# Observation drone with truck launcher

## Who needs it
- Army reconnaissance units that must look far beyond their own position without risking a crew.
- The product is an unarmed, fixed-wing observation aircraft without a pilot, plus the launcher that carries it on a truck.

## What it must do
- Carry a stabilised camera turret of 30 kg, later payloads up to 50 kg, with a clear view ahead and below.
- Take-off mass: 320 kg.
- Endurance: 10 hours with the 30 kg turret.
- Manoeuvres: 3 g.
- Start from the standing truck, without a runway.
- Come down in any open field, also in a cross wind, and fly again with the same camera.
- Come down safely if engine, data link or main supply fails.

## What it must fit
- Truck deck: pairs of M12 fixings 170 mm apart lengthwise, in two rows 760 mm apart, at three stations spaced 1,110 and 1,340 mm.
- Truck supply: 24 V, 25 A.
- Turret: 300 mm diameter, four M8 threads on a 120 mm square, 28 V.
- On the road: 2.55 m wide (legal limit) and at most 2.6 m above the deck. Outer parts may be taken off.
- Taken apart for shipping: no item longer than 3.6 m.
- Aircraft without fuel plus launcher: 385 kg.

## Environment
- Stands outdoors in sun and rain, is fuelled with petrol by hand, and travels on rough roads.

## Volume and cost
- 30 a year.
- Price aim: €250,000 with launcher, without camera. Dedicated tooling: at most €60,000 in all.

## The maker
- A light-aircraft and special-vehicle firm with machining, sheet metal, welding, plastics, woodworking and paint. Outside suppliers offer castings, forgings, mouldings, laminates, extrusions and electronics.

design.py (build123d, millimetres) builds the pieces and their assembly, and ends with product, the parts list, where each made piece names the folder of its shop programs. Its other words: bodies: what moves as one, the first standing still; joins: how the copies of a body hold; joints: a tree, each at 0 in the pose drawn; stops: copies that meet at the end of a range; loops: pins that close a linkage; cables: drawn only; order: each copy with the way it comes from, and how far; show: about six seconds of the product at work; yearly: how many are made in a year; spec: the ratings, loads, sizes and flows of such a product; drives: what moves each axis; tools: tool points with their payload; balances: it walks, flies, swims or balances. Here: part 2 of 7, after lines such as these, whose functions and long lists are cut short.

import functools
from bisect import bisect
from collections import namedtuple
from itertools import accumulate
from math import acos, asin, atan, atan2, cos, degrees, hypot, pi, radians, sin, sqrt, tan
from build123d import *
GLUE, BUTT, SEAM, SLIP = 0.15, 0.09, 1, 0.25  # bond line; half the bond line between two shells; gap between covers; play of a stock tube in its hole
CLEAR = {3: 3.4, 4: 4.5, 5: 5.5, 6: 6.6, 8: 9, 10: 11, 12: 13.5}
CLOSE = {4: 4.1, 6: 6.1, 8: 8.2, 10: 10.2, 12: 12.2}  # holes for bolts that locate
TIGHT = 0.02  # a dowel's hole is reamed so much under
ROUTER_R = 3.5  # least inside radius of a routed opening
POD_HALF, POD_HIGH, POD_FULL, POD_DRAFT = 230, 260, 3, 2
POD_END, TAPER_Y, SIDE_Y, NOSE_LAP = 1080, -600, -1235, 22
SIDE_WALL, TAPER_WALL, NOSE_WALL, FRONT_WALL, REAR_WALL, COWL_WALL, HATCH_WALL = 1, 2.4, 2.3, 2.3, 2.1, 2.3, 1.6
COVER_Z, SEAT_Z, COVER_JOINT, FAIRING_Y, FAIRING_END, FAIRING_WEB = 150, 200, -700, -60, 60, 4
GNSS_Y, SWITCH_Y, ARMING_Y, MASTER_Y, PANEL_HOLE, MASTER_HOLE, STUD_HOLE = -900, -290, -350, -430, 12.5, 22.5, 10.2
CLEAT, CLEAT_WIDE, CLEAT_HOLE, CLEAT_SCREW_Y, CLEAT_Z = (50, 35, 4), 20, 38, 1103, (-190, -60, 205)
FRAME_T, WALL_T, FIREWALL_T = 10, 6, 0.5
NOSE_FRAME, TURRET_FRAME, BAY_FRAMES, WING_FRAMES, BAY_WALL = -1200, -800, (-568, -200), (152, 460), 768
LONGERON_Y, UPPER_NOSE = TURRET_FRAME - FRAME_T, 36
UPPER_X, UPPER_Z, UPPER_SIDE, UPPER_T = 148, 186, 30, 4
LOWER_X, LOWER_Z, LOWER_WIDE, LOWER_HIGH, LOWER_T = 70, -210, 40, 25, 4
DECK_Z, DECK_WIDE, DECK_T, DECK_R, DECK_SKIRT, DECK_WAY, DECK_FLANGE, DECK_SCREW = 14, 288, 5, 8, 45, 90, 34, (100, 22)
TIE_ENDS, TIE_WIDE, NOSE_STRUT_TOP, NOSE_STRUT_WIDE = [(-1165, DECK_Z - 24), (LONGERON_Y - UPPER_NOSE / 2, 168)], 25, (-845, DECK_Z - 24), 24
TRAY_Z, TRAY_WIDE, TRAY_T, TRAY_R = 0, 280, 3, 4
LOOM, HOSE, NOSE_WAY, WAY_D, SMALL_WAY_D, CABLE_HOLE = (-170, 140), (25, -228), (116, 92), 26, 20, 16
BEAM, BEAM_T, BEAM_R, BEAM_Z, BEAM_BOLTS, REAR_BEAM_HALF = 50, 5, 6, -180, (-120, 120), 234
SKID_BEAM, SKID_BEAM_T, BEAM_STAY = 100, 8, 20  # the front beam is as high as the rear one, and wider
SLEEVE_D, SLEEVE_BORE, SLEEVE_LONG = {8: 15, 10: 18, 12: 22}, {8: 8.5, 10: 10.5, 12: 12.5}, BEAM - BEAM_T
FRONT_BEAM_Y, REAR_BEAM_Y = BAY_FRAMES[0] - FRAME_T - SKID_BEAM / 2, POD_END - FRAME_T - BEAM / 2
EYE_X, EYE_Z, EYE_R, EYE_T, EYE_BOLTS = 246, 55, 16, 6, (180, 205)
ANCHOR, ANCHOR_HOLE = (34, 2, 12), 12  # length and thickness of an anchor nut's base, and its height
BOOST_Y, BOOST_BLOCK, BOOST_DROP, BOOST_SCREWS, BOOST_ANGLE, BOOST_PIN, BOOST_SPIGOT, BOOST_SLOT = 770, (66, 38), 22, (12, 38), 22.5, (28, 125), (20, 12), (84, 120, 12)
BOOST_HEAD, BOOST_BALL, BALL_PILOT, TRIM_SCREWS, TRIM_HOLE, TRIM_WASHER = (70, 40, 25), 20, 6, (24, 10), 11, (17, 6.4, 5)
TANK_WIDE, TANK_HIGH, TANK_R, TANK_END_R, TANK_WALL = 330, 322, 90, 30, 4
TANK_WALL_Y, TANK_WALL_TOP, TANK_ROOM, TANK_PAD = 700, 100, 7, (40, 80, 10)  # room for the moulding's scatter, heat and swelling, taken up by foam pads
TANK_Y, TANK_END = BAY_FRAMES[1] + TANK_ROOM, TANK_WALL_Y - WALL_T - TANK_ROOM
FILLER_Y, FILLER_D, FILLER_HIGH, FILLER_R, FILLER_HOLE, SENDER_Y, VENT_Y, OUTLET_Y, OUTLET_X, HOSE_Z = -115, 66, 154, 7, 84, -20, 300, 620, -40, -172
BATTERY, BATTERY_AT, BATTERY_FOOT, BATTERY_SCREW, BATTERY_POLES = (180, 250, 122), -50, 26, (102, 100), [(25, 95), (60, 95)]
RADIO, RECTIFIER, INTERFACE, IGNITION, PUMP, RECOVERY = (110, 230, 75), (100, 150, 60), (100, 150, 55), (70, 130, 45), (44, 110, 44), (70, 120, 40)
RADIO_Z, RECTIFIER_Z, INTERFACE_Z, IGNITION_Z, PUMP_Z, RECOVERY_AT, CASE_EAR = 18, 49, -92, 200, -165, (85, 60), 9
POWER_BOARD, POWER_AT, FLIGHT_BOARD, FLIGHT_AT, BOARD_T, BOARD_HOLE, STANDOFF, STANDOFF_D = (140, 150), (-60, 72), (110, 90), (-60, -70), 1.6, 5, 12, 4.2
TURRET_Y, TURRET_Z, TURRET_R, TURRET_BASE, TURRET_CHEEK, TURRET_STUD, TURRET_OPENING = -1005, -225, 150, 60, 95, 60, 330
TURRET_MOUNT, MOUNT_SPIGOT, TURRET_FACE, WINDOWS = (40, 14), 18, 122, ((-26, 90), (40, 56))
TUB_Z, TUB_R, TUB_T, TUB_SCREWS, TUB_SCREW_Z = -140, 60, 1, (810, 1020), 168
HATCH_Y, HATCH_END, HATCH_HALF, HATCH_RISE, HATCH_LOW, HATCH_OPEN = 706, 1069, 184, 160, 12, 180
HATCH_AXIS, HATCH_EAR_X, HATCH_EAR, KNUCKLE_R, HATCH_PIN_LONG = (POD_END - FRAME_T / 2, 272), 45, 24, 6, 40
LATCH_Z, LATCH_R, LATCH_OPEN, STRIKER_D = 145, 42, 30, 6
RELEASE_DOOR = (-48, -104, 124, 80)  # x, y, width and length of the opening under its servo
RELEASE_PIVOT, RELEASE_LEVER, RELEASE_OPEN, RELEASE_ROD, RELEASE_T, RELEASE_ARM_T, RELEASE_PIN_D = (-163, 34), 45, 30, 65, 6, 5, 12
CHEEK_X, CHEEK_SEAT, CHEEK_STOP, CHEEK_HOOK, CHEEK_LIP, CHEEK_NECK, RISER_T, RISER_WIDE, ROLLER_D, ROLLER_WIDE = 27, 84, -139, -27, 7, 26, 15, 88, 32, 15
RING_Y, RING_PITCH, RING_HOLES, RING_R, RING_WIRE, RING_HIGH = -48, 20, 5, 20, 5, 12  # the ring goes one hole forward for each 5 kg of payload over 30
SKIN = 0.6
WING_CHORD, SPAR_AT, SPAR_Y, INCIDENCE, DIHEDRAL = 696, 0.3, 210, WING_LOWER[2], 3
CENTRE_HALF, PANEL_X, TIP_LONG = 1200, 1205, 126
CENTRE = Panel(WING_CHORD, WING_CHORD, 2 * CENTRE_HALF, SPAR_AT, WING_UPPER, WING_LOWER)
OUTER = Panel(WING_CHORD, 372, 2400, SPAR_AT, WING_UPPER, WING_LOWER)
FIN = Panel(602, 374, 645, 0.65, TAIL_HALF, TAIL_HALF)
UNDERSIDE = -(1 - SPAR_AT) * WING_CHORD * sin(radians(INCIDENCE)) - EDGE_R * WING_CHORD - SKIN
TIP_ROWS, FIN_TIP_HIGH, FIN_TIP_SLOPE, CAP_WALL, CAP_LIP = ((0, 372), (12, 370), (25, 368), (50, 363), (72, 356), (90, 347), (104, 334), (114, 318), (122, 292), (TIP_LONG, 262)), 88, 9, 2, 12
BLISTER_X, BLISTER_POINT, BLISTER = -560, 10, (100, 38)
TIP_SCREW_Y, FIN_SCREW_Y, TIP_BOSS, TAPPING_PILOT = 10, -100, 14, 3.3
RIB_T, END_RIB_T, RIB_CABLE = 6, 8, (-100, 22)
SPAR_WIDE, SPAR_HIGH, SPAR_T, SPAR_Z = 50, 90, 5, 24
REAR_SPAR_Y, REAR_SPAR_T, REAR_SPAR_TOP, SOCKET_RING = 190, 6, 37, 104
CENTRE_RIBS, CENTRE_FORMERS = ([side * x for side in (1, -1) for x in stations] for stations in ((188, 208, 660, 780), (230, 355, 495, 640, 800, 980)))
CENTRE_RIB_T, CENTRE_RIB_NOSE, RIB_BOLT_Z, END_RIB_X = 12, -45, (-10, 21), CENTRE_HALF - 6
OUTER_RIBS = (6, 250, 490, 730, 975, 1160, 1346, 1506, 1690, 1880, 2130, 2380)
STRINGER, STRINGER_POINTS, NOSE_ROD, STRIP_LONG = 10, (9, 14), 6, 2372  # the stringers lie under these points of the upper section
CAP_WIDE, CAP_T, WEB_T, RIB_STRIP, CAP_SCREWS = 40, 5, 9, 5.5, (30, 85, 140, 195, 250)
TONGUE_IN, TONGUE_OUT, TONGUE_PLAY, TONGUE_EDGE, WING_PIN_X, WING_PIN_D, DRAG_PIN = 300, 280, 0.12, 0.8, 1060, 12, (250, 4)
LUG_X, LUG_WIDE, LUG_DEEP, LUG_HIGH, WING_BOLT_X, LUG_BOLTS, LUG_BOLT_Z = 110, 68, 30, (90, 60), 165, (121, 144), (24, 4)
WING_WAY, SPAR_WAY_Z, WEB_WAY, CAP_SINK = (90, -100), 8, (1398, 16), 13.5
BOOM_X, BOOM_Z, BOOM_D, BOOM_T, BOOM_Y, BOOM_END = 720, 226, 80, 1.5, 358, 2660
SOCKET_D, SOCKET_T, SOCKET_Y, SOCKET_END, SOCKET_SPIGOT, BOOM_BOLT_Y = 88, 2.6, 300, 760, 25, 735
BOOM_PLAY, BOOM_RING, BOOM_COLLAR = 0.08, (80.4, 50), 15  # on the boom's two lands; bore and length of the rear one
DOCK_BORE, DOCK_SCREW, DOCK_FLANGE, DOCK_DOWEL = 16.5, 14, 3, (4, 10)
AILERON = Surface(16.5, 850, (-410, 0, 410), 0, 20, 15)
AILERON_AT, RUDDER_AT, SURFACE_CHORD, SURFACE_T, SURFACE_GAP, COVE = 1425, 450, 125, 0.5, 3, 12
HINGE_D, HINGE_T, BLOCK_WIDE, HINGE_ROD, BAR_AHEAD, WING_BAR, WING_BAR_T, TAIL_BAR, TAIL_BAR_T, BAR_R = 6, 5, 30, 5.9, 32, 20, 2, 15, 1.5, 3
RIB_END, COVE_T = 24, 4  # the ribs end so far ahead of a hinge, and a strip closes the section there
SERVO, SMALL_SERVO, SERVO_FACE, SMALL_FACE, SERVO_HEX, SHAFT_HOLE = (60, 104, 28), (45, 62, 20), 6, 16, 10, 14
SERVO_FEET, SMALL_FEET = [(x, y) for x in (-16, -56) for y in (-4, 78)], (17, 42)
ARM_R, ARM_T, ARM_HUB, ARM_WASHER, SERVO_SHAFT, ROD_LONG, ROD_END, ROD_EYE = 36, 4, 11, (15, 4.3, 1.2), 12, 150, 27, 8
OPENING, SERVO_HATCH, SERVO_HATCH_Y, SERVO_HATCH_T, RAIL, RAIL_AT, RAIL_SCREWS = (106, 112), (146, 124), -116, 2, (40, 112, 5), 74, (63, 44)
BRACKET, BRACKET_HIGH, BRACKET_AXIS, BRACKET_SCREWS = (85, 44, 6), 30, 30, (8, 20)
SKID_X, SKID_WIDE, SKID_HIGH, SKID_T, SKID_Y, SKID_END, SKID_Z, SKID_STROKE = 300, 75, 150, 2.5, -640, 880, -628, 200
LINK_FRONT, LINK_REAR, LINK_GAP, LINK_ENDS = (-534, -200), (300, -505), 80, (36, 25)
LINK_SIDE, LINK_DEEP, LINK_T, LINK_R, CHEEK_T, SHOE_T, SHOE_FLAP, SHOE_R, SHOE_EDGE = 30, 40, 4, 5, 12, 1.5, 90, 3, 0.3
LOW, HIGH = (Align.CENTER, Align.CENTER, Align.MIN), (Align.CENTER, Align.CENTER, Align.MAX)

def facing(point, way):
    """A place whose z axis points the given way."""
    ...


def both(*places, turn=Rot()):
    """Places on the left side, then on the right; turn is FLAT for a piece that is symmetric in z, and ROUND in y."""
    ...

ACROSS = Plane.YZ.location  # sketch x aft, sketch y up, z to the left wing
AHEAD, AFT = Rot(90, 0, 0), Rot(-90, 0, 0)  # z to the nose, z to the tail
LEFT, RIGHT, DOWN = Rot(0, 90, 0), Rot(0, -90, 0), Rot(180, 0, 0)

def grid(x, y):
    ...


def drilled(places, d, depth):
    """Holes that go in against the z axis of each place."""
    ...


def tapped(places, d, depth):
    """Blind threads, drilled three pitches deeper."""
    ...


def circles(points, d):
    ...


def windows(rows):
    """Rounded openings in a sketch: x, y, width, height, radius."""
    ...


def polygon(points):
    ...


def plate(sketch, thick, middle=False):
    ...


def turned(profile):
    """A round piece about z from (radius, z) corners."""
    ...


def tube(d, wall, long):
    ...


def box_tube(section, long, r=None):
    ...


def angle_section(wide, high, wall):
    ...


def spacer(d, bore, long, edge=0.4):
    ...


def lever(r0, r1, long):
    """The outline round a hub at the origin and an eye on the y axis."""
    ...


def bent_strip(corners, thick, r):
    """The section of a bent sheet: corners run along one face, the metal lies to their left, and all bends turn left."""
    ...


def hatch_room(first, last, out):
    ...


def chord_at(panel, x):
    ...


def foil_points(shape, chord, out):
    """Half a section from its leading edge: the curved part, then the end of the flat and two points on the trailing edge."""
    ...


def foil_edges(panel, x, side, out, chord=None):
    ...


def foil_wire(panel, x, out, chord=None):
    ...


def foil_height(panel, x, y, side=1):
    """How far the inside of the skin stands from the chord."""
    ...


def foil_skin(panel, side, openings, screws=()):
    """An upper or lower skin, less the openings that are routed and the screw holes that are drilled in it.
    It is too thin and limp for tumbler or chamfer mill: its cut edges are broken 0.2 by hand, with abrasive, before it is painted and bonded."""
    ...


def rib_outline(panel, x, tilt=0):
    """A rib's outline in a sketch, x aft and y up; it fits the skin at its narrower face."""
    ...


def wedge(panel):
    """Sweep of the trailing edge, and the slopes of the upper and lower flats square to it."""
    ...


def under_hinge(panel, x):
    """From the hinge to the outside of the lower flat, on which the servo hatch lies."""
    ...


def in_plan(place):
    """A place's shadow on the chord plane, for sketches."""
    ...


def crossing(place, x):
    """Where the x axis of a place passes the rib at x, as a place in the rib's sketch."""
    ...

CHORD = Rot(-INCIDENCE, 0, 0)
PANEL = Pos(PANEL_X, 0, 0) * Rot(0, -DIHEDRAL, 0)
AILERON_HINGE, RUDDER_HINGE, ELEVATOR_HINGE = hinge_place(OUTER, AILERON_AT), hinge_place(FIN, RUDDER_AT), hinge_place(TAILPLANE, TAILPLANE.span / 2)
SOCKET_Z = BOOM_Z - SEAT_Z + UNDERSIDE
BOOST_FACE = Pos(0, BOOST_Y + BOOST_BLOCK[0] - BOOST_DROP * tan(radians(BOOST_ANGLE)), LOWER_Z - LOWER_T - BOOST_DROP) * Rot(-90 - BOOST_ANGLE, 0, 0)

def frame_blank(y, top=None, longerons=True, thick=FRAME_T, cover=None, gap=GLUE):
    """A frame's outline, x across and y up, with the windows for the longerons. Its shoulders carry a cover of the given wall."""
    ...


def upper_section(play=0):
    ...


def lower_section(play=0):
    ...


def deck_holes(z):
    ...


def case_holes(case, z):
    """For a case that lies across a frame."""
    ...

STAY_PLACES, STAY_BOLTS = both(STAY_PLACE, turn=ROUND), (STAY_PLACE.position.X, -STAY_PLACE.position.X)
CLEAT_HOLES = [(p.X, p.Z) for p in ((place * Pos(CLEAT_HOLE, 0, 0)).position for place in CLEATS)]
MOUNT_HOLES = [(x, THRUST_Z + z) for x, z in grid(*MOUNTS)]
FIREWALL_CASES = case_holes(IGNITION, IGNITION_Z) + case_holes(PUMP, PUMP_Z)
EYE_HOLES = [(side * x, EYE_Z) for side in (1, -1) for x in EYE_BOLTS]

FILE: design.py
def make_engine_frame():
    with BuildPart() as part:
        with BuildSketch():
            add(frame_blank(POD_END))
            with Locations((-HATCH_EAR_X, HATCH_AXIS[1] + KNUCKLE_R), (HATCH_EAR_X, HATCH_AXIS[1] + KNUCKLE_R)):
                RectangleRounded(HATCH_EAR, 40, 3, align=(Align.CENTER, Align.MAX))
            with Locations((0, HATCH_AXIS[1] - KNUCKLE_R - 2)):
                Rectangle(2 * HATCH_EAR_X, 20, align=(Align.CENTER, Align.MAX))
            windows([(0, 70, 170, 200, 30), (0, -115, 200, 50, 24), (-135, 60, 54, 110, 25), (135, 60, 54, 110, 25)])
            circles(EYE_HOLES, 6)
            circles(MOUNT_HOLES, CLEAR[10])
            circles([(x, BEAM_Z) for x in BEAM_BOLTS], 10)
            circles(CLEAT_HOLES, 5)
            circles(FIREWALL_CASES, 4)
            circles([LOOM], WAY_D)
            circles([HOSE], SMALL_WAY_D)
        extrude(amount=FRAME_T)
        drilled([Pos(HATCH_EAR_X + HATCH_EAR / 2, HATCH_AXIS[1], FRAME_T / 2) * LEFT], 4 - TIGHT, 2 * HATCH_EAR_X + HATCH_EAR)
    return part.part


def make_firewall():
    with BuildSketch() as sketch:
        add(frame_blank(POD_END, POD_HIGH - 14, longerons=False))
        circles(MOUNT_HOLES + [(x, BEAM_Z) for x in BEAM_BOLTS], CLEAR[10])
        circles(CLEAT_HOLES, CLEAR[5])
        circles(EYE_HOLES, CLEAR[6])
        circles(FIREWALL_CASES, CLEAR[4])
        circles([LOOM], WAY_D)
        circles([HOSE], SMALL_WAY_D)
    return plate(sketch.sketch, FIREWALL_T)


def make_cowl_cleat():
    with BuildPart() as part:
        extrude(angle_section(*CLEAT), CLEAT_WIDE / 2, both=True)
        drilled([Pos(CLEAT_HOLE, 0, 0) * AHEAD], CLEAR[5], CLEAT[2])
        drilled([Pos(0, CLEAT_SCREW_Y - POD_END - FIREWALL_T, 0) * RIGHT], 4, CLEAT[2])
    return part.part


WING_BOLTS = (SPAR_Y - SPAR_WIDE / 2 - LUG_DEEP / 2, SPAR_Y + REAR_SPAR_Y + REAR_SPAR_T + LUG_DEEP / 2)


UPPER_Y = LONGERON_Y - UPPER_NOSE


def make_upper_longeron_left():
    with BuildPart() as part:
        extrude(upper_section().moved(AHEAD), POD_END - UPPER_Y, dir=(0, 1, 0))
        drilled([Pos(WING_BOLT_X - UPPER_X, y - UPPER_Y, 0) for y in WING_BOLTS], ANCHOR_HOLE, UPPER_T)
        drilled([Pos(0, y - UPPER_Y, TUB_SCREW_Z - UPPER_Z) * RIGHT for y in TUB_SCREWS], 4, UPPER_T)
        drilled([Pos(0, TIE_ENDS[1][0] - UPPER_Y, TIE_ENDS[1][1] - UPPER_Z) * RIGHT], CLOSE[8], UPPER_T)
    return part.part


def make_upper_longeron_right():
    return mirror(make_upper_longeron_left(), Plane.YZ)


def make_lower_longeron():
    """The tank lies on it."""
    with BuildPart() as part:
        extrude(lower_section().moved(AHEAD), POD_END - LONGERON_Y, dir=(0, 1, 0))
        drilled([Pos(LOWER_T / 2, BOOST_Y + y - LONGERON_Y, -LOWER_T - BOOST_SCREW_DROP) * LEFT for y in BOOST_SCREWS], CLEAR[6], LOWER_T)
    return part.part


def board_holes(board, place=(0, 0)):
    return [(place[0] + x, place[1] + y) for x, y in grid(board[0] / 2 - BOARD_HOLE, board[1] / 2 - BOARD_HOLE)]


def floor_section(long, thick, r):
    """A floor between two frames, with a flange bent up at each end."""
    return bent_strip([(-long / 2, DECK_FLANGE), (-long / 2, 0), (long / 2, 0), (long / 2, DECK_FLANGE)], thick, r).moved(ACROSS)


DECK_LONG, TRAY_LONG = TURRET_FRAME - FRAME_T - NOSE_FRAME, BAY_FRAMES[1] - FRAME_T - BAY_FRAMES[0]
DECK_Y = NOSE_FRAME + DECK_LONG / 2
RECOVERY_HOLES = [(RECOVERY_AT[0], RECOVERY_AT[1] + y) for y, _ in case_holes(RECOVERY, 0)]
BATTERY_HOLES = [(x, BATTERY_AT + y) for x, y in grid(*BATTERY_SCREW)]
BOARD_POSTS = board_holes(POWER_BOARD, POWER_AT) + board_holes(FLIGHT_BOARD, FLIGHT_AT)


def make_turret_deck():
    """The turret hangs from it and the battery stands on it; a skirt, bent down along each side, stiffens it."""
    half, foot, corner = DECK_WIDE / 2, DECK_T - DECK_SKIRT, DECK_R + DECK_T
    with BuildPart() as part:
        extrude(floor_section(DECK_LONG, DECK_T, DECK_R), half - corner, both=True)
        extrude(bent_strip([(half, foot), (half, DECK_T), (-half, DECK_T), (-half, foot)], DECK_T, DECK_R).moved(AHEAD), DECK_LONG / 2 - corner, both=True)
        drilled([Pos(x, DECK_LONG / 2, z) * AFT for x, z in deck_holes(0)], CLEAR[6], DECK_LONG)
        for points, d in ((grid(TURRET_STUD, TURRET_STUD), MOUNT_SPIGOT), (BATTERY_HOLES, 5), ([(0, DECK_WAY)], WAY_D)):
            drilled([Pos(x, y, DECK_T) for x, y in points], d, DECK_T)
        drilled([Pos(half, y - DECK_Y, z - DECK_Z) * LEFT for y, z in (TIE_ENDS[0], NOSE_STRUT_TOP)], CLOSE[8], DECK_WIDE)
    return part.part


def make_nose_tie():
    """Hangs the deck's front end from an upper longeron; x aft from its front bolt."""
    far = Vector(TIE_ENDS[1]) - Vector(TIE_ENDS[0])
    with BuildSketch() as sketch:
        SlotCenterPoint(far / 2, far, TIE_WIDE)
        circles([(0, 0), far], CLOSE[8])
    return plate(sketch.sketch, UPPER_X - DECK_WIDE / 2, middle=True)


def make_nose_strut():
    """Props the deck's rear end on the skid beam, which its jaw takes; x aft from the beam's middle."""
    top, foot, jaw = Vector(NOSE_STRUT_TOP) - Vector(FRONT_BEAM_Y, BEAM_Z), Vector(-SKID_BEAM / 2, BEAM / 2 - 5), BEAM / 2 + 9
    with BuildSketch() as sketch:
        SlotCenterPoint((top + foot) / 2, top, NOSE_STRUT_WIDE)
        with Locations((-SKID_BEAM / 2 - 13, 0)):
            RectangleRounded(BEAM, 2 * jaw, 4, align=(Align.MIN, Align.CENTER))
        windows([(0, 0, SKID_BEAM + 2 * GLUE, BEAM + 2 * GLUE, BEAM_R + 1)])
        circles([top], CLOSE[8])
    return plate(sketch.sketch, FRAME_T, middle=True)


def make_avionics_tray():
    with BuildPart() as part:
        extrude(floor_section(TRAY_LONG, TRAY_T, TRAY_R), TRAY_WIDE / 2, both=True)
        drilled([Pos(x, TRAY_LONG / 2, z) * AFT for x, z in deck_holes(0)], CLEAR[6], TRAY_LONG)
        drilled([Pos(x, y, TRAY_T) for x, y in BOARD_POSTS], STANDOFF_D, TRAY_T)
        drilled([Pos(x, y, TRAY_T) for x, y in RECOVERY_HOLES], CLEAR[4], TRAY_T)
    return part.part


def beam(wide, wall, half, bolts, hole, sleeve):
    """Its bolts bear on sleeves, which pass through the front wall and stand on the rear one."""
    with BuildPart() as part:
        add(box_tube((BEAM, wide, wall), 2 * half, wall + 1).moved(Pos(0, 0, -half)))
        drilled([Pos(0, wide / 2, x) * AFT for x in bolts], hole, wide)
        drilled([Pos(0, -wide / 2, x) * AHEAD for x in bolts], sleeve, wall)
    return part.part


HINGE_HALF = LINK_GAP / 2 + LINK_SIDE + 1  # from the skid's middle to each of the two plates that its links hang between
SKID_BEAM_HALF = SKID_X + HINGE_HALF + CHEEK_T + 5


def make_skid_beam():
    return beam(SKID_BEAM, SKID_BEAM_T, SKID_BEAM_HALF, STAY_BOLTS, CLOSE[12], SLEEVE_D[12])


def make_rear_beam():
    return beam(BEAM, BEAM_T, REAR_BEAM_HALF, BEAM_BOLTS, CLEAR[10], SLEEVE_D[10])


BEAM_STAY_LONG = WING_FRAMES[0] - BAY_FRAMES[0] - SEAM


def make_beam_stay():
    """The skid beam is bolted to its end. Bonded along the pod's side, the pair takes the 18 kN m of both skids sliding sideways as 48 kN in each."""
    with BuildPart() as part:
        Box(BEAM_STAY, BEAM_STAY, BEAM_STAY_LONG, align=LOW)
        tapped([DOWN], 12, 34)
    return part.part


def make_stay_sleeve():
    return spacer(SLEEVE_D[12] - 0.1, SLEEVE_BORE[12], SKID_BEAM - SKID_BEAM_T)


def make_beam_sleeve():
    """Keeps a bolt from crushing the tube that it passes through."""
    return spacer(SLEEVE_D[10] - 0.1, SLEEVE_BORE[10], SLEEVE_LONG)


def make_bolt_sleeve():
    return spacer(SLEEVE_D[8] - 0.1, SLEEVE_BORE[8], SLEEVE_LONG)


def make_lifting_eye():
    with BuildSketch() as sketch:
        with Locations((EYE_R, 0)):
            SlotOverall(EYE_X - EYE_BOLTS[0] + 2 * EYE_R, 2 * EYE_R, align=(Align.MAX, Align.CENTER))
        circles([(0, 0)], 16)
        circles([(x - EYE_X, 0) for x in EYE_BOLTS], CLEAR[6])
    return plate(sketch.sketch, EYE_T, middle=True)


def boost_section():
    """x aft and y up from the block's front top edge."""
    long, high = BOOST_BLOCK
    return polygon([(0, 0), (0, -high), (long - high * tan(radians(BOOST_ANGLE)), -high), (long, 0)])


BOOST_HALF, BOOST_AT, BOOST_SCREW_DROP = LOWER_X - LOWER_T / 2, Pos(0, BOOST_Y, LOWER_Z - LOWER_T), 12


BALL_RISE = BOOST_BALL * (sqrt(0.5) - 0.5)  # of the ball's middle over a seat's face
BOOST_HEAD_PLACE = BOOST_FACE * Pos(0, 0, 2 * BALL_RISE)


def ball_seat(place):
    with Locations(place):
        CounterSinkHole(BALL_PILOT / 2, BOOST_BALL / 2, BOOST_BALL / 2, counter_sink_angle=90)


def make_booster_block():
    """Bolted between the lower longerons, it spreads the 14 kN of the take-off booster from its ball into them."""
    with BuildPart() as part:
        extrude(boost_section().moved(ACROSS), BOOST_HALF, both=True)
        face = BOOST_AT.inverse() * BOOST_FACE
        ball_seat(face)
        tapped([face * Pos(x, y, 0) for x, y in grid(*TRIM_SCREWS)], 6, 19)
        tapped(both(*(Pos(BOOST_HALF, y, -BOOST_SCREW_DROP) * LEFT for y in BOOST_SCREWS)), 6, 18)
    return part.part


def make_booster_head():
    """Rocks on the ball, 4 degrees each way in pitch and yaw. For each load its four screws are set against each other, from outside, until the pin points at the
    centre of gravity: as drawn with the 30 kg turret, and 3.3 degrees flatter with the rated 50 kg"""
    wide, high, thick = BOOST_HEAD
    with BuildPart() as part:
        Box(wide, high, thick, align=LOW)
        drilled([Pos(0, 0, thick)], BOOST_SPIGOT[0], BOOST_SPIGOT[1] + 1)
        with Locations(Pos(0, 0, thick - BOOST_SPIGOT[1] - 1) * DOWN):
            Cone(BOOST_SPIGOT[0] / 2, 0, BOOST_SPIGOT[0] / 2 / tan(radians(59)), align=LOW, mode=Mode.SUBTRACT)  # the drill's point
        ball_seat(DOWN)
        drilled([Pos(x, y, thick) for x, y in grid(*TRIM_SCREWS)], TRIM_HOLE, thick)
    return part.part


def make_booster_pin():
    """The socket in the booster's nose cone slides over its tip, and drops off when it has burnt out; the cone ends 100 behind the tip, clear of the belly at every load."""
    (d, long), (seat, deep) = BOOST_PIN, BOOST_SPIGOT
    return turned([(0, -deep), (seat / 2 - 1, -deep), (seat / 2 - 0.02, 1 - deep), (seat / 2 - 0.02, 0), (d / 2, 0), (d / 2, long - 12), (d / 4, long), (0, long)])


def tank_body(inset):
    """The tank, z along the pod, with its filler neck on +y."""
    with BuildPart() as part:
        with BuildSketch(Plane.XY.offset(inset)):
            RectangleRounded(TANK_WIDE - 2 * inset, TANK_HIGH - 2 * inset, TANK_R - inset)
        extrude(amount=TANK_END - TANK_Y - 2 * inset)
        fillet(part.edges().group_by(Axis.Z)[0] + part.edges().group_by(Axis.Z)[-1], TANK_END_R - inset)
        with Locations(Pos(0, TANK_HIGH / 2 - 10, TANK_END - FILLER_Y) * AFT):
            Cylinder(FILLER_D / 2 - inset, FILLER_HIGH + 10 - inset, align=LOW)
        fillet(part.edges().group_by(Axis.Y)[-1], FILLER_R - inset)
        fillet([edge for edge in part.edges().filter_by(GeomType.CIRCLE) if abs(edge.radius - FILLER_D / 2 + inset) < 0.01 and edge.center().Y < TANK_HIGH / 2 + 1], FILLER_R - TANK_WALL + inset)
    return part.part


# Filler, level sender, outlet and vent: all are in the top, so that none has fuel standing on it
TANK_PORTS = [(Pos(x, TANK_HIGH / 2 + up, TANK_END - y) * AFT, d) for x, y, up, d in ((0, FILLER_Y, FILLER_HIGH, 40), (0, SENDER_Y, 0, 22), (OUTLET_X, OUTLET_Y, 0, 12), (0, VENT_Y, 0, 12))]


def make_tank_pad():
    with BuildSketch() as sketch:
        RectangleRounded(*TANK_PAD[:2], 3)
    return plate(sketch.sketch, TANK_PAD[2])


def make_tank():
    """Holds 82 litres, 60 kg of petrol; with the 30 kg turret, 45 kg bring the aircraft to its 320, and last 7 hours."""
    with BuildPart() as part:
        add(tank_body(0))
        add(tank_body(TANK_WALL), mode=Mode.SUBTRACT)
        for place, d in TANK_PORTS:
            drilled([place], d, TANK_WALL + 1)
    return part.part


TUB_LONG, TUB_TOP = POD_END - FRAME_T - BAY_WALL - 2 * SEAM, UPPER_Z - 2


def make_parachute_tub():
    section = bent_strip([(-UPPER_X, TUB_TOP - TUB_Z), (-UPPER_X, 0), (UPPER_X, 0), (UPPER_X, TUB_TOP - TUB_Z)], TUB_T, TUB_R)
    with BuildPart() as part:
        extrude(section.moved(AHEAD), TUB_LONG, dir=(0, 1, 0))
        drilled([Pos(UPPER_X, y - BAY_WALL - SEAM, TUB_SCREW_Z - TUB_Z) * LEFT for y in TUB_SCREWS], CLEAR[4], 2 * UPPER_X)
    return part.part


def make_hatch_leaf():
    """The hatch's hinge leaf, about its pin. The hatch swings right back onto the cowl's buffers, out of the parachute's way."""
    wide = 2 * HATCH_EAR_X - HATCH_EAR - 1
    with BuildPart() as part:
        with BuildSketch(Plane.YZ):
            Circle(KNUCKLE_R)
            Polygon((0, KNUCKLE_R), (-70, -8), (-70, -16), (-7, -16), (-7, -5), (0, -KNUCKLE_R), align=None)
            Circle(2.15, mode=Mode.SUBTRACT)
        extrude(amount=wide / 2, both=True)
        add(hatch_room(HATCH_END - 80, HATCH_END + 2, HATCH_WALL + 0.18).moved(Pos(0, -HATCH_AXIS[0], SEAT_Z - HATCH_AXIS[1])), mode=Mode.SUBTRACT)
    return part.part


LATCH_Y = BAY_WALL - WALL_T - BRACKET_AXIS


def make_striker_block():
    """Bonded under the hatch; the latch's hook passes between its ears and over the shank of its bolt."""
    with BuildPart() as part:
        with BuildSketch(Plane.YZ):
            Circle(8)
            Polygon((-8, 0), (8, 0), (24, 16), (24, 50), (-12, 50), (-12, 16), align=None)
        extrude(amount=15, both=True)
        with Locations((0, 0, 13)):
            Box(8, 60, 40, align=HIGH, mode=Mode.SUBTRACT)
        room = hatch_room(HATCH_Y, HATCH_Y + 80, -GLUE)
        with BuildPart(mode=Mode.INTERSECT):
            add(room.moved(Pos(0, -LATCH_Y, SEAT_Z - LATCH_Z - LATCH_R)))
            with Locations((0, 0, SEAT_Z - LATCH_Z - LATCH_R + 2)):
                Box(40, 50, 40, align=HIGH)
        drilled([Pos(15, 0, 0) * LEFT], CLEAR[STRIKER_D], 30)
    return part.part


def make_latch_hook():
    """Its beak lies over the striker bolt, on dead centre."""
    with BuildSketch() as sketch:
        Polygon((2, LATCH_R - 14), (-3.3, LATCH_R - 6), (-3.3, LATCH_R + 3.3), (4, LATCH_R + 3.3), (7, LATCH_R + 5), (5, LATCH_R + 10), (-9, LATCH_R + 10), (-13, LATCH_R + 6), (-13, LATCH_R - 6), (-8, 0), (7, 0), align=None)
        Circle(ARM_HUB)
        RegularPolygon(SERVO_HEX / 2, 6, major_radius=False, mode=Mode.SUBTRACT)
    return plate(sketch.sketch, ARM_T, middle=True)


def make_servo_bracket():
    """For the throttle and latch servos: x along the servo's shaft, y from the face that it is screwed to."""
    long, foot, t = BRACKET
    with BuildPart() as part:
        extrude(angle_section(foot, long, t).moved(Pos(-SMALL_FACE, 0)), BRACKET_HIGH / 2, both=True)
        drilled([Pos(-SMALL_FACE, BRACKET_AXIS, 0) * RIGHT], SHAFT_HOLE, t)
        drilled([Pos(-SMALL_FACE, BRACKET_AXIS + y, 0) * RIGHT for y in SMALL_FEET], CLEAR[3], t)
        drilled([Pos(x, 0, 0) * AHEAD for x in BRACKET_SCREWS], 5, t)
    return part.part


# ---------------------------------------------------------------- wing

def centre_plan(x, y, z):
    """Where a point of the wing's frame lies in the plan of the centre skins."""
    p = (CHORD.inverse() * Pos(x + CENTRE_HALF, y, z)).position
    return p.X, p.Y


def skin_place(panel, x, k):
    """Inside the upper skin at the k-th point of its section: x toward the same point at the tip, z out of the skin."""
    spot = lambda x, out: Vector(x, -panel.pivot * chord_at(panel, x)) + Vector(0, *tuple(foil_points(panel.upper, chord_at(panel, x), out)[0][k])[:2])
    along, out = spot(x + 1, 0) - spot(x, 0), spot(x, 1) - spot(x, 0)
    return Plane(spot(x, 0), along, along.cross(Vector(0, out.Z, -out.Y))).location


def nose_place(panel, x):
    """On the axis of the rod inside a leading edge."""
    return Pos(x, NOSE_ROD / 2 + GLUE - panel.pivot * chord_at(panel, x), 0) * Rot(0, 0, degrees(atan(panel.pivot * (panel.root - panel.tip) / panel.span)))


def nose_notch(panel, x):
    with Locations(crossing(CHORD * nose_place(panel, x), x) * Pos(NOSE_ROD / 2 + 2 * GLUE, 0)):
        Rectangle(20, NOSE_ROD + 2 * GLUE, align=(Align.MAX, Align.CENTER), mode=Mode.SUBTRACT)


def make_nose_rod():
    """The edges of both skins are bedded on it."""
    return tube(NOSE_ROD, 0, STRIP_LONG)


BLISTER_SPOT = skin_place(CENTRE, CENTRE_HALF + BLISTER_X, BLISTER_POINT) * Pos(0, 0, SKIN)


# Over the wing's bolts and pins, and for the antenna: place in plan, and diameter
CENTRE_HOLES = [*((centre_plan(side * x, y, z), 24) for side in (-1, 1) for x, y, z in ((WING_BOLT_X, WING_BOLTS[0] - SPAR_Y, 75), (WING_BOLT_X, WING_BOLTS[1] - SPAR_Y, 45), (WING_PIN_X, 0, 75))),
                (tuple(BLISTER_SPOT.position)[:2], 14)]


def centre_upper_openings(holes=CENTRE_HOLES):
    """Notches for the boom sockets and for the canopy release, which the root fairing and the riser plate cover."""
    with BuildSketch() as sketch:
        for x in (-BOOM_X, BOOM_X):
            with Locations(centre_plan(x, 387, SOCKET_Z)):
                Ellipse(SOCKET_D / 2 + 1.5, 184)
                Rectangle(SOCKET_D + 3, 200, align=(Align.CENTER, Align.MIN))
            with Locations(centre_plan(x, REAR_SPAR_Y + REAR_SPAR_T / 2, REAR_SPAR_TOP)):
                RectangleRounded(SOCKET_RING + 2, REAR_SPAR_T + 4, ROUTER_R)
        with Locations(*[centre_plan(side * (CHEEK_X + RELEASE_T / 2), 0, 75) for side in (-1, 1)]):
            RectangleRounded(RELEASE_T + 3, 88, ROUTER_R)
        with Locations(centre_plan(0, -SPAR_WIDE / 2, 75)):
            Rectangle(2 * (CHEEK_X + RELEASE_T) + 3, SPAR_Y, align=(Align.CENTER, Align.MAX))
        for point, d in holes:
            with Locations(point):
                Circle(d / 2)
    return sketch.sketch

def centre_lower_openings():
    """For the boom sockets, lugs, pins, cables and cheeks, and a way to the release servo."""
    with BuildSketch() as sketch:
        for x in (-BOOM_X, BOOM_X):
            with Locations(centre_plan(x, 42, UNDERSIDE)):
                SlotOverall(600, 77, rotation=90, align=(Align.MIN, Align.CENTER))
            with Locations(centre_plan(x, REAR_SPAR_Y + REAR_SPAR_T / 2, UNDERSIDE)):
                RectangleRounded(98, REAR_SPAR_T + 4, ROUTER_R)
        with Locations(*[centre_plan(side * (LUG_X + LUG_WIDE / 2), y - SPAR_Y, UNDERSIDE) for side in (-1, 1) for y in WING_BOLTS]):
            RectangleRounded(LUG_WIDE + 4, LUG_DEEP + 4, ROUTER_R)
        with Locations(centre_plan(-WING_PIN_X, 0, UNDERSIDE), centre_plan(WING_PIN_X, 0, UNDERSIDE)):
            Circle(14)
        with Locations(centre_plan(*WING_WAY, UNDERSIDE)):
            Circle(18)
        with Locations(centre_plan(*RELEASE_DOOR[:2], UNDERSIDE)):
            RectangleRounded(*RELEASE_DOOR[2:], 10)
        with Locations(*[centre_plan(side * (CHEEK_X + RELEASE_T / 2), -2, UNDERSIDE) for side in (-1, 1)]):
            RectangleRounded(RELEASE_T + 3, 108, ROUTER_R)
    return sketch.sketch


def make_centre_upper_skin():
    return foil_skin(CENTRE, 1, centre_upper_openings())


def make_centre_lower_skin():
    return foil_skin(CENTRE, -1, centre_lower_openings())


def surface_openings(hinge, surface, hatch=None):
    """The notch for a control surface, and the opening and screw holes of its servo hatch."""
    with BuildSketch() as sketch:
        with Locations(in_plan(hinge) * Pos(0, -COVE)):
            RectangleRounded(surface.long + 2 * SURFACE_GAP, 2 * SURFACE_CHORD, ROUTER_R, align=(Align.CENTER, Align.MIN))
        if hatch:
            with Locations(in_plan(hinge * hatch * Pos(surface.horn, SERVO_HATCH_Y, 0))):
                RectangleRounded(*OPENING, ROUTER_R)
                with Locations(*grid(*RAIL_SCREWS)):
                    Circle(ROUTER_R)
    return sketch.sketch


def outer_openings(side):
    return surface_openings(AILERON_HINGE, AILERON, under_hinge(OUTER, AILERON_AT) if side < 0 else None)


@functools.cache
def make_upper_skin_left():
    return foil_skin(OUTER, 1, outer_openings(1))


def tip_screws(panel, hinge, front):
    """Two screws through the lower flat into a tip's lip; the rear one is in line with the hinge."""
    flat, x = Plane(hinge * under_hinge(panel, panel.span)), panel.span - CAP_LIP / 2
    return [facing((x, y, (flat.origin - Vector(x, y)).dot(flat.z_dir) / flat.z_dir.Z), -flat.z_dir) for y in (front, crossing(hinge, x).position.X)]


WING_TIP_SPOTS, FIN_TIP_SPOTS = tip_screws(OUTER, AILERON_HINGE, TIP_SCREW_Y), tip_screws(FIN, RUDDER_HINGE, FIN_SCREW_Y)


@functools.cache
def make_lower_skin_left():
    return foil_skin(OUTER, -1, outer_openings(-1), WING_TIP_SPOTS)


def make_upper_skin_right():
    return mirror(make_upper_skin_left(), Plane.YZ)


def make_lower_skin_right():
    return mirror(make_lower_skin_left(), Plane.YZ)


def tip_cap(panel, rows):
    """A tip, x outward from the skins' end, with a lip that goes inside them. rows: (x, chord)."""
    with BuildPart() as part:
        add(Solid.make_loft([foil_wire(panel, x, SKIN, chord) for x, chord in rows]))
        extrude(Face(foil_wire(panel, 0, -2 * GLUE, rows[0][1])).split(Plane.XZ.offset(-(0.93 - panel.pivot) * rows[0][1]), Keep.TOP), CAP_LIP, dir=(-1, 0, 0))
    return part.part


def tip_bosses(spots):
    """Webs across a tip's lip for its screws; the rear one shuts in the hinge rod."""
    return [Solid.make_box(CAP_LIP + 4, TIP_BOSS, 200).moved(Pos(-CAP_LIP - 2, spot.position.Y - TIP_BOSS / 2, -100)) for spot in spots]


@functools.cache
def make_wing_tip_left():
    with BuildPart() as part:
        add(tip_cap(OUTER, TIP_ROWS))
        add(Solid.make_loft([tip_room(OUTER, x, chord) for x, chord in ((-CAP_LIP - 1, OUTER.tip), TIP_ROWS[5], (TIP_LONG - 8, TIP_ROWS[-1][1] + 10))], ruled=True).cut(*tip_bosses(WING_TIP_SPOTS)), mode=Mode.SUBTRACT)
        drilled([Pos(-OUTER.span - GLUE, 0, 0) * spot for spot in WING_TIP_SPOTS], TAPPING_PILOT, 15)
        drilled([LIGHT_PLACE], STUD_HOLE, 10)
    return part.part


def tip_room(panel, x, chord):
    """The hollow in a tip: the section less a wall, ending where it grows thin."""
    end = (0.8 - panel.pivot) * chord
    edges = []
    for side in (1, -1):
        curve, flat, _ = foil_edges(panel, x, side, -CAP_WALL - 2 * GLUE, chord)
        a, b = flat @ 0, flat @ 1
        edges += [curve, Edge.make_line(a, a + (b - a) * ((end - a.Y) / (b.Y - a.Y)))]
    return Wire([*edges, Edge.make_line(edges[1] @ 1, edges[3] @ 1)])


LIGHT_PLACE = Pos(TIP_LONG, 5, 8) * LEFT


def make_wing_tip_right():
    return mirror(make_wing_tip_left(), Plane.YZ)


def make_main_spar():
    """A box along z, whose bore is broached to size; the outer panels' tongues slide into its ends, and the tail's wiring runs in it."""
    with BuildPart() as part:
        add(box_tube((SPAR_WIDE, SPAR_HIGH, SPAR_T), 2 * CENTRE_HALF, SPAR_T + 1).moved(Pos(0, 0, -CENTRE_HALF)))
        drilled([Pos(0, SPAR_HIGH / 2, x) * AFT for x in (-WING_PIN_X, WING_PIN_X)], WING_PIN_D, SPAR_HIGH)
        drilled([Pos(SPAR_WIDE / 2, SOCKET_Z - SPAR_Z, x) * LEFT for x in (-BOOM_X, BOOM_X)], SOCKET_SPIGOT, SPAR_T)
        drilled([Pos(SPAR_WIDE / 2, LUG_BOLT_Z[0] - SPAR_Z, side * x) * LEFT for side in (-1, 1) for x in LUG_BOLTS], CLEAR[8], SPAR_WIDE)
        drilled([Pos(SPAR_WIDE / 2, LUG_BOLT_Z[0] - SPAR_Z, side * x) * LEFT for side in (-1, 1) for x in LUG_BOLTS], SLEEVE_D[8], SPAR_T)
        drilled([Pos(-SPAR_WIDE / 2, SPAR_WAY_Z - SPAR_Z, WING_WAY[0]) * RIGHT], SMALL_WAY_D, SPAR_T)
    return part.part


RIB_FLOOR = UNDERSIDE + SKIN + GLUE


def make_rear_spar():
    """A web that swells into a ring round each boom socket."""
    with BuildSketch() as sketch:
        with Locations((0, RIB_FLOOR)):
            Rectangle(2 * END_RIB_X + END_RIB_T, REAR_SPAR_TOP - RIB_FLOOR, align=(Align.CENTER, Align.MIN))
        with Locations((-BOOM_X, SOCKET_Z), (BOOM_X, SOCKET_Z)):
            Circle(SOCKET_RING / 2)
            Circle(SOCKET_D / 2 + GLUE, mode=Mode.SUBTRACT)
        circles([(side * x, LUG_BOLT_Z[1]) for side in (-1, 1) for x in LUG_BOLTS], CLEAR[8])
        circles([(x, z) for x in CENTRE_RIBS for z in RIB_BOLT_Z], CLOSE[6])
        circles([(side * x, 5) for side in (-1, 1) for x in (285, 425, 565, 870, 935, 1065, 1130)], 34)
    return plate(sketch.sketch, REAR_SPAR_T)


def lightening(panel, x, stations, tilt=0):
    """Round holes that leave a rim of 12."""
    for y in stations:
        upper, lower = foil_height(panel, x, y), foil_height(panel, x, y, -1)
        circles([(y + (upper - lower) / 2 * sin(radians(tilt)), (upper - lower) / 2 - y * sin(radians(tilt)))], round(upper + lower - 24))


def centre_rib_sketch(stations):
    with BuildSketch() as sketch:
        add(rib_outline(CENTRE, 0, INCIDENCE))
        windows([(0, SPAR_Z, SPAR_WIDE + 2 * GLUE, SPAR_HIGH + 2 * GLUE, SPAR_T + 1)])
        if stations:
            with Locations((REAR_SPAR_Y + REAR_SPAR_T / 2, REAR_SPAR_TOP + GLUE)):
                Rectangle(REAR_SPAR_T + 2 * GLUE, 100, align=(Align.CENTER, Align.MAX), mode=Mode.SUBTRACT)
        circles([(100, SPAR_Z - 4)], 50)
        lightening(CENTRE, 0, stations, INCIDENCE)
    return sketch.sketch


def make_centre_rib():
    """A pair beside each boom and each pair of lugs takes the tail's moment into the main spar, and from there to the pod; the rear spar is bolted to their ends.
    At 12 g and with the booms' whip, the straps over and under the main spar carry 240 MPa."""
    with BuildPart() as part:
        with BuildSketch():
            add(centre_rib_sketch(()))
            with Locations((CENTRE_RIB_NOSE, 0)):
                Rectangle(REAR_SPAR_Y - CENTRE_RIB_NOSE, 200, align=(Align.MIN, Align.CENTER), mode=Mode.INTERSECT)
        extrude(amount=CENTRE_RIB_T / 2, both=True)
        tapped([Pos(REAR_SPAR_Y, z, 0) * LEFT for z in RIB_BOLT_Z], 6, 16)
    return part.part


def make_centre_former():
    """Only holds the skins in shape."""
    with BuildSketch() as sketch:
        add(centre_rib_sketch((250, 320)))
        circles([RIB_CABLE], WAY_D)
        lightening(CENTRE, 0, (-155,), INCIDENCE)
        nose_notch(CENTRE, 0)
    return plate(sketch.sketch, RIB_T, middle=True)


def make_end_rib():
    """Carries the drag pin and the outer panel's socket."""
    with BuildSketch() as sketch:
        add(centre_rib_sketch((320,)))
        circles([RIB_CABLE], 16)
        circles([DRAG_PIN], 10)
    return plate(sketch.sketch, END_RIB_T, middle=True)


def wing_lug(high, bolt_z):
    """Bolted to a spar, it stands on a longeron of the pod."""
    with BuildPart() as part:
        Box(LUG_WIDE, LUG_DEEP, high, align=(Align.MIN, Align.CENTER, Align.MIN))
        drilled([Pos(WING_BOLT_X - LUG_X, 0, high)], CLOSE[10], high)
        drilled([Pos(x - LUG_X, LUG_DEEP / 2, bolt_z - UNDERSIDE + SEAT_Z - UPPER_Z) * AFT for x in LUG_BOLTS], 8, LUG_DEEP)
    return part.part


def make_front_lug():
    return wing_lug(LUG_HIGH[0], LUG_BOLT_Z[0])


def make_rear_lug():
    return wing_lug(LUG_HIGH[1], LUG_BOLT_Z[1])


DRAG_PIN_PROFILE = [(0, -10), (4, -10), (5.03, -9), (5.03, 0), (7.95, 0), (7.95, 22), (5, 27), (0, 27)]


def make_drag_pin():
    return turned(DRAG_PIN_PROFILE)


def spar_edge(x, side):
    """Height of the outer spar's upper or lower face in the panel."""
    return side * (foil_height(OUTER, x, 0, side) - RIB_STRIP - (0.001 * chord_at(OUTER, x) if side > 0 else 0))


def cap_place(side):
    """The outer face of a spar cap at the root, z out of the spar."""
    slope = degrees(atan((spar_edge(OUTER.span, side) - spar_edge(0, side)) / OUTER.span))
    return Pos(0, 0, spar_edge(0, side)) * Rot(0, -slope, 0) * (Rot() if side > 0 else DOWN)


CAPS, CAP_LONG = [cap_place(1), cap_place(-1)], OUTER_RIBS[-1] + RIB_T / 2


def between_caps(x, side):
    return x, spar_edge(x, side) - side * (CAP_T + GLUE)


def make_spar_cap():
    with BuildPart() as part:
        Box(CAP_LONG, CAP_WIDE, CAP_T, align=(Align.MIN, Align.CENTER, Align.MAX))
        with Locations(*[(x, 0, 0) for x in CAP_SCREWS]):
            CounterSinkHole(CLEAR[6] / 2, CAP_SINK / 2, counter_sink_angle=90)
    return part.part


def make_spar_web():
    first = TONGUE_OUT + SEAM
    with BuildSketch() as sketch:
        Polygon(between_caps(first, -1), between_caps(CAP_LONG, -1), between_caps(CAP_LONG, 1), between_caps(first, 1), align=None)
        circles([WEB_WAY], CABLE_HOLE)
    return plate(sketch.sketch, WEB_T, middle=True)


TONGUE_T = SPAR_WIDE - 2 * SPAR_T - TONGUE_PLAY
TONGUE_FRAME = AFT * Pos(-CENTRE_HALF, 0, 0)  # from the wing's frame to the tongue's


def tongue_outline():
    """Straight where it slides into the main spar, then turned up by the dihedral between the caps."""
    half = SPAR_HIGH / 2 - SPAR_T - TONGUE_PLAY / 2
    outer = lambda x, side: tuple((TONGUE_FRAME * PANEL * Pos(x, 0, between_caps(x, side)[1])).position)[:2]
    low, high = SPAR_Z - half, SPAR_Z + half
    with BuildSketch() as sketch:
        Polygon((-TONGUE_IN, low + 3), (8 - TONGUE_IN, low), (-8, low), outer(0, -1), outer(TONGUE_OUT, -1), outer(TONGUE_OUT, 1), outer(0, 1), (-12, high), (8 - TONGUE_IN, high), (-TONGUE_IN, high - 3), align=None)
        windows([(-225, SPAR_Z, 120, 50, 12), (-65, SPAR_Z, 100, 40, 12), (90, SPAR_Z + 5, 100, 30, 12), (205, SPAR_Z + 10, 100, 30, 12)])
    return sketch.sketch


def make_wing_tongue():
    with BuildPart() as part:
        extrude(tongue_outline(), TONGUE_T / 2, both=True)
        chamfer([edge for face in part.faces().filter_by(Axis.Z) for edge in face.outer_wire().edges()], TONGUE_EDGE)
        drilled([Pos(WING_PIN_X - CENTRE_HALF, SPAR_Z + SPAR_HIGH / 2, 0) * AFT], WING_PIN_D, SPAR_HIGH)
        tapped([TONGUE_FRAME * PANEL * cap * Pos(x, 0, -CAP_T) for cap in CAPS for x in CAP_SCREWS], 6, 13)
    return part.part


def bar_place(hinge, side):
    """The axis of the square tube that carries a surface's hinges."""
    return hinge * Pos(0, -BAR_AHEAD - side / 2, 0)


def bar_window(hinge, side, x, sweep):
    with Locations(crossing(bar_place(hinge, side), x)):
        RectangleRounded((side + END_RIB_T * sin(radians(sweep))) / cos(radians(sweep)) + 2 * GLUE, side + 2 * GLUE, 2, mode=Mode.SUBTRACT)


def cut_short(hinge, x):
    """Ends a rib ahead of the control surface."""
    with Locations(crossing(hinge * Pos(0, -RIB_END, 0), x)):
        Rectangle(200, 100, align=(Align.MIN, Align.CENTER), mode=Mode.SUBTRACT)


def rail_notch(hatch, x):
    """A rib beside a servo hatch stands on the hatch's rail, and so takes the servo's load."""
    with Locations(crossing(hatch * Pos(0, SERVO_HATCH_Y, SKIN + 2 * GLUE + RAIL[2]), x)):
        Rectangle(RAIL[1] + 3, 20, align=(Align.CENTER, Align.MAX), mode=Mode.SUBTRACT)


def outer_cable(x):
    return tuple(v * chord_at(OUTER, x) / WING_CHORD for v in RIB_CABLE)


def outer_rib(k, thick=RIB_T):
    x, hinge = OUTER_RIBS[k], CHORD * AILERON_HINGE
    low, high = spar_edge(x - thick / 2, -1) - GLUE, spar_edge(x - thick / 2, 1) + GLUE
    bar = crossing(bar_place(hinge, WING_BAR), x).position.X
    with BuildSketch() as sketch:
        add(rib_outline(OUTER, x, INCIDENCE))
        with Locations((0, low)):
            Rectangle(CAP_WIDE + 2 * GLUE, high - low, align=(Align.CENTER, Align.MIN), mode=Mode.SUBTRACT)
        bar_window(hinge, WING_BAR, x, wedge(OUTER)[0])
        circles([outer_cable(x)], 40 if k == 0 else CABLE_HOLE)
        if abs(x - AILERON_AT) < RAIL_AT + RAIL[0] / 2:
            rail_notch(hinge * under_hinge(OUTER, AILERON_AT), x)
        else:
            lightening(OUTER, x, [y for y in (70, 160) if y < bar - 50 and x < AILERON_AT], INCIDENCE)
        if k == 0:
            circles([(DRAG_PIN[0], DRAG_PIN[1] - x * tan(radians(DIHEDRAL)))], 16.5)
        else:
            nose_notch(OUTER, x)
            with Locations(*[crossing(CHORD * skin_place(OUTER, x, point), x) * Pos(0, -STRINGER - 2 * GLUE) for point in STRINGER_POINTS]):
                Rectangle(STRINGER + 3 * GLUE, 2 * STRINGER, align=(Align.CENTER, Align.MIN), mode=Mode.SUBTRACT)
        if abs(x - AILERON_AT) < AILERON.long / 2:
            cut_short(hinge, x)
        elif x > AILERON_AT:
            circles([crossing(hinge, x).position], HINGE_D + 1.5)
    return plate(sketch.sketch, thick, middle=True)


def make_root_rib():
    return outer_rib(0, END_RIB_T)


def make_wing_rib_a():
    return outer_rib(1)


def make_wing_rib_b():
    return outer_rib(2)


def make_wing_rib_c():
    return outer_rib(3)


def make_wing_rib_d():
    return outer_rib(4)


def make_wing_rib_e():
    return outer_rib(5)


def make_wing_rib_f():
    return outer_rib(6)


def make_wing_rib_g():
    return outer_rib(7)


def make_wing_rib_h():
    return outer_rib(8)


def make_wing_rib_i():
    return outer_rib(9)


def make_wing_rib_j():
    return outer_rib(10)


def make_wing_rib_k():
    return outer_rib(11)


def make_stringer():
    """Holds the upper skin between the ribs; its top is y = 0."""
    with BuildPart() as part:
        Box(STRINGER, STRINGER, STRIP_LONG, align=(Align.CENTER, Align.MAX, Align.MIN))
    return part.part


def reach(place, x):
    """How far along its own x axis a place is from the rib at x."""
    p = Plane(place)
    return (x - p.origin.X) / p.x_dir.X


WING_BAR_ENDS = [round(reach(bar_place(AILERON_HINGE, WING_BAR), x)) for x in (OUTER_RIBS[0] - 2, CAP_LONG + 1)]
AILERON_ROD_ENDS = [round(reach(AILERON_HINGE, x), 1) for x in (OUTER_RIBS[4] + RIB_T / 2 + 0.5, OUTER.span - CAP_LIP - 0.4)]


def make_aileron_spar():
    return box_tube((WING_BAR, WING_BAR, WING_BAR_T), WING_BAR_ENDS[1] - WING_BAR_ENDS[0], BAR_R)


def make_aileron_rod():
    return tube(HINGE_ROD, 0, AILERON_ROD_ENDS[1] - AILERON_ROD_ENDS[0])


# ---------------------------------------------------------------- canopy release

# With the canopy out, the centre of gravity lies 310 to 330 under the ring and 0 to 15 behind it, at any fuel level and with the ring in its payload's hole:
# the aircraft hangs 0 to 3 degrees nose-up and lands on its skids, with the turret clear of the ground.
RELEASE_X = SMALL_FACE - CHEEK_X - RELEASE_T  # the plane of the servo's arm
RELEASE_SERVO = (RELEASE_PIVOT[0] + RELEASE_ROD, RELEASE_PIVOT[1] - RELEASE_LEVER + ARM_R)
RISER_PLAY = 1  # the plate is left as rolled, and may be 0.6 thicker
RISER_TOP = CHEEK_SEAT + RISER_T + RISER_PLAY  # the underside of the hooks and of the rollers
RELEASE_LONG = RISER_TOP + ROLLER_D / 2 - RELEASE_PIVOT[1]


def make_release_cheek():
    """Slid on the main spar, it reaches forward to the arms' pivot. The riser plate lies between its step and its hook; once free of the rollers, it tips up about the hook's lip."""
    floor, lip, back, (y, z) = RIB_FLOOR + 0.3, CHEEK_HOOK - CHEEK_LIP, CHEEK_HOOK + CHEEK_NECK, RELEASE_PIVOT
    hook = [(back + 10, CHEEK_SEAT + 4), (back, RISER_TOP + 8), (back - 8, RISER_TOP + 16), (lip + 6, RISER_TOP + 16), (lip, RISER_TOP + 4), (lip, RISER_TOP), (CHEEK_HOOK, RISER_TOP), (CHEEK_HOOK, CHEEK_SEAT - 4),
            (lip - 6, CHEEK_SEAT - 4), (lip - 12, CHEEK_SEAT)]
    step = [(CHEEK_STOP, CHEEK_SEAT), (CHEEK_STOP, CHEEK_SEAT + 6), (CHEEK_STOP - 10, CHEEK_SEAT + 6)]
    with BuildSketch() as sketch:
        Polygon((y - 16, z - 10), (y, z - 24), (RELEASE_SERVO[0] + 14, z - 32), (-52, floor), (-36, floor - 14), (30, floor - 14), (40, floor), (40, 70), (28, CHEEK_SEAT), *hook, *step, (y - 16, z + 16), align=None)
        windows([(0, SPAR_Z, SPAR_WIDE + 2 * GLUE, SPAR_HIGH + 2 * GLUE, SPAR_T + 1)])
        circles([RELEASE_PIVOT], RELEASE_PIN_D)
        circles([RELEASE_SERVO], SHAFT_HOLE)
        circles([(RELEASE_SERVO[0] + foot, RELEASE_SERVO[1]) for foot in SMALL_FEET], CLEAR[3])
    return plate(sketch.sketch, RELEASE_T, middle=True)


def make_release_arm():
    """One on each side of the rollers. They stand on dead centre, so that the canopy doesn't load the servo."""
    with BuildSketch() as sketch:
        add(lever(13, 13, RELEASE_LONG))
        add(lever(13, 6, RELEASE_LEVER).rotate(Axis.Z, 180))
        circles([(0, 0)], RELEASE_PIN_D)
        circles([(0, -RELEASE_LEVER)], CLOSE[4])
        circles([(0, RELEASE_LONG)], CLOSE[12])
    return plate(sketch.sketch, RELEASE_ARM_T, middle=True)


RELEASE_FACE = RELEASE_X + ARM_T / 2  # the inner face of the right arm, which the pushrod lies on
PIVOT_SPACERS = (RELEASE_FACE - RELEASE_ARM_T + CHEEK_X - 0.2, -2 * RELEASE_FACE - 0.2)


def make_short_pivot_spacer():
    return spacer(18, CLOSE[12], PIVOT_SPACERS[0])


def make_long_pivot_spacer():
    return spacer(18, CLOSE[12], PIVOT_SPACERS[1])


def make_riser_plate():
    """The risers' ring is screwed into the hole that lies over the centre of gravity. From the foremost one, 11.6 kN of their 15.7 come on the rollers over its tongue."""
    tip, shoulder, rear, tongue = RELEASE_PIVOT[0] - 6, CHEEK_STOP + 1, CHEEK_HOOK + 8, ROLLER_WIDE - 0.5
    left = [(tongue, tip), (tongue, shoulder - 10), (CHEEK_X - 3, shoulder), (RISER_WIDE / 2, shoulder), (RISER_WIDE / 2, rear)]
    with BuildSketch() as sketch:
        Polygon(*left, *[(-x, y) for x, y in left[::-1]], align=None)
        fillet(sketch.vertices(), 4)
        with Locations(*[(side * (CHEEK_X + RELEASE_T / 2), CHEEK_HOOK - 0.5) for side in (-1, 1)]):
            Rectangle(RELEASE_T + 1, 20, align=(Align.CENTER, Align.MIN), mode=Mode.SUBTRACT)
        circles([(0, RING_Y - k * RING_PITCH) for k in range(RING_HOLES)], 12)
    return plate(sketch.sketch, RISER_T)


# ---------------------------------------------------------------- booms and tail

SOCKET_BORE = SOCKET_D - 2 * SOCKET_T
SOCKET_CONE, BOOM_BORE, BOOM_NOSE, BOOM_SPIGOT, LAND_D = SOCKET_Y - SPAR_Y - SPAR_WIDE / 2, BOOM_D - 2 * BOOM_T, 16, 12, SOCKET_BORE - BOOM_PLAY
SOCKET_FLOOR = SOCKET_CONE + 20
SOCKET_NOSE_PROFILE = [(DOCK_BORE / 2, -8), (SOCKET_SPIGOT / 2 - 0.55, -8), (SOCKET_SPIGOT / 2 - 0.05, -7.5), (SOCKET_SPIGOT / 2 - 0.05, 0), (16, 0), (SOCKET_D / 2, SOCKET_CONE - 3), (SOCKET_D / 2, SOCKET_CONE),
                       (SOCKET_BORE / 2 - 0.1, SOCKET_CONE), (SOCKET_BORE / 2 - 0.1, SOCKET_FLOOR - 1), (SOCKET_BORE / 2 - 1.1, SOCKET_FLOOR), (DOCK_BORE / 2, SOCKET_FLOOR)]
DOCK_HOLES = [Pos(x, 0, 0) for x in (-DOCK_SCREW, DOCK_SCREW)]


# Each half of a boom's connector is clocked by two screws to its nose, and the nose by a dowel to its tube, which is drilled for dowel and cross bolt in one jig.

def docking_nose(profile, face, tube_d, dowel_z):
    with BuildPart() as part:
        add(turned(profile))
        tapped([face * hole for hole in DOCK_HOLES], 3, 8)
        drilled([Pos(0, -tube_d / 2, dowel_z) * AHEAD], DOCK_DOWEL[0] - TIGHT, DOCK_DOWEL[1] + 2)
    return part.part


def make_socket_nose():
    """Sits in the main spar's rear wall, and holds the plug that the boom docks on."""
    return docking_nose(SOCKET_NOSE_PROFILE, Pos(0, 0, SOCKET_FLOOR), SOCKET_D, (SOCKET_CONE + SOCKET_FLOOR) / 2)


BOOM_NOSE_PROFILE = [(DOCK_BORE / 2, -BOOM_NOSE), (BOOM_D / 2 - 4, -BOOM_NOSE), (LAND_D / 2, -8), (LAND_D / 2, 0), (BOOM_BORE / 2 - 0.1, 0), (BOOM_BORE / 2 - 0.1, BOOM_SPIGOT - 1), (BOOM_BORE / 2 - 1.1, BOOM_SPIGOT), (DOCK_BORE / 2, BOOM_SPIGOT)]


def make_boom_nose():
    """Leads the boom into its tube, is its front land there, and holds its electric socket"""
    return docking_nose(BOOM_NOSE_PROFILE, Pos(0, 0, -BOOM_NOSE) * DOWN, BOOM_D, BOOM_SPIGOT / 2)


def make_boom_collar():
    """The boom's shoulder: it stops on the socket's mouth while the connector still has 2 to go"""
    return tube(SOCKET_D, (SOCKET_D - BOOM_RING[0]) / 2, BOOM_COLLAR)


BOOM_RING_PROFILE = [(LAND_D / 2 - 0.3, 0), (LAND_D / 2, 3), (LAND_D / 2, BOOM_RING[1])]


def make_boom_ring():
    """The boom's rear land, in the socket's mouth"""
    bore, long = BOOM_RING
    with BuildPart() as part:
        add(turned([(bore / 2, 0), *BOOM_RING_PROFILE, (bore / 2, long)]))
        drilled([Pos(0, -SOCKET_D / 2, BOOM_BOLT_Y - SOCKET_END + long) * AHEAD], CLOSE[8], SOCKET_D)
    return part.part


def make_boom_socket():
    """Its bore is honed."""
    with BuildPart() as part:
        add(tube(SOCKET_D, SOCKET_T, SOCKET_END - SOCKET_Y))
        drilled([Pos(0, -SOCKET_D / 2, BOOM_BOLT_Y - SOCKET_Y) * AHEAD], CLOSE[8], SOCKET_D)
        drilled([Pos(0, -SOCKET_D / 2, (SOCKET_FLOOR - SOCKET_CONE) / 2) * AHEAD], DOCK_DOWEL[0], 4)
    return part.part
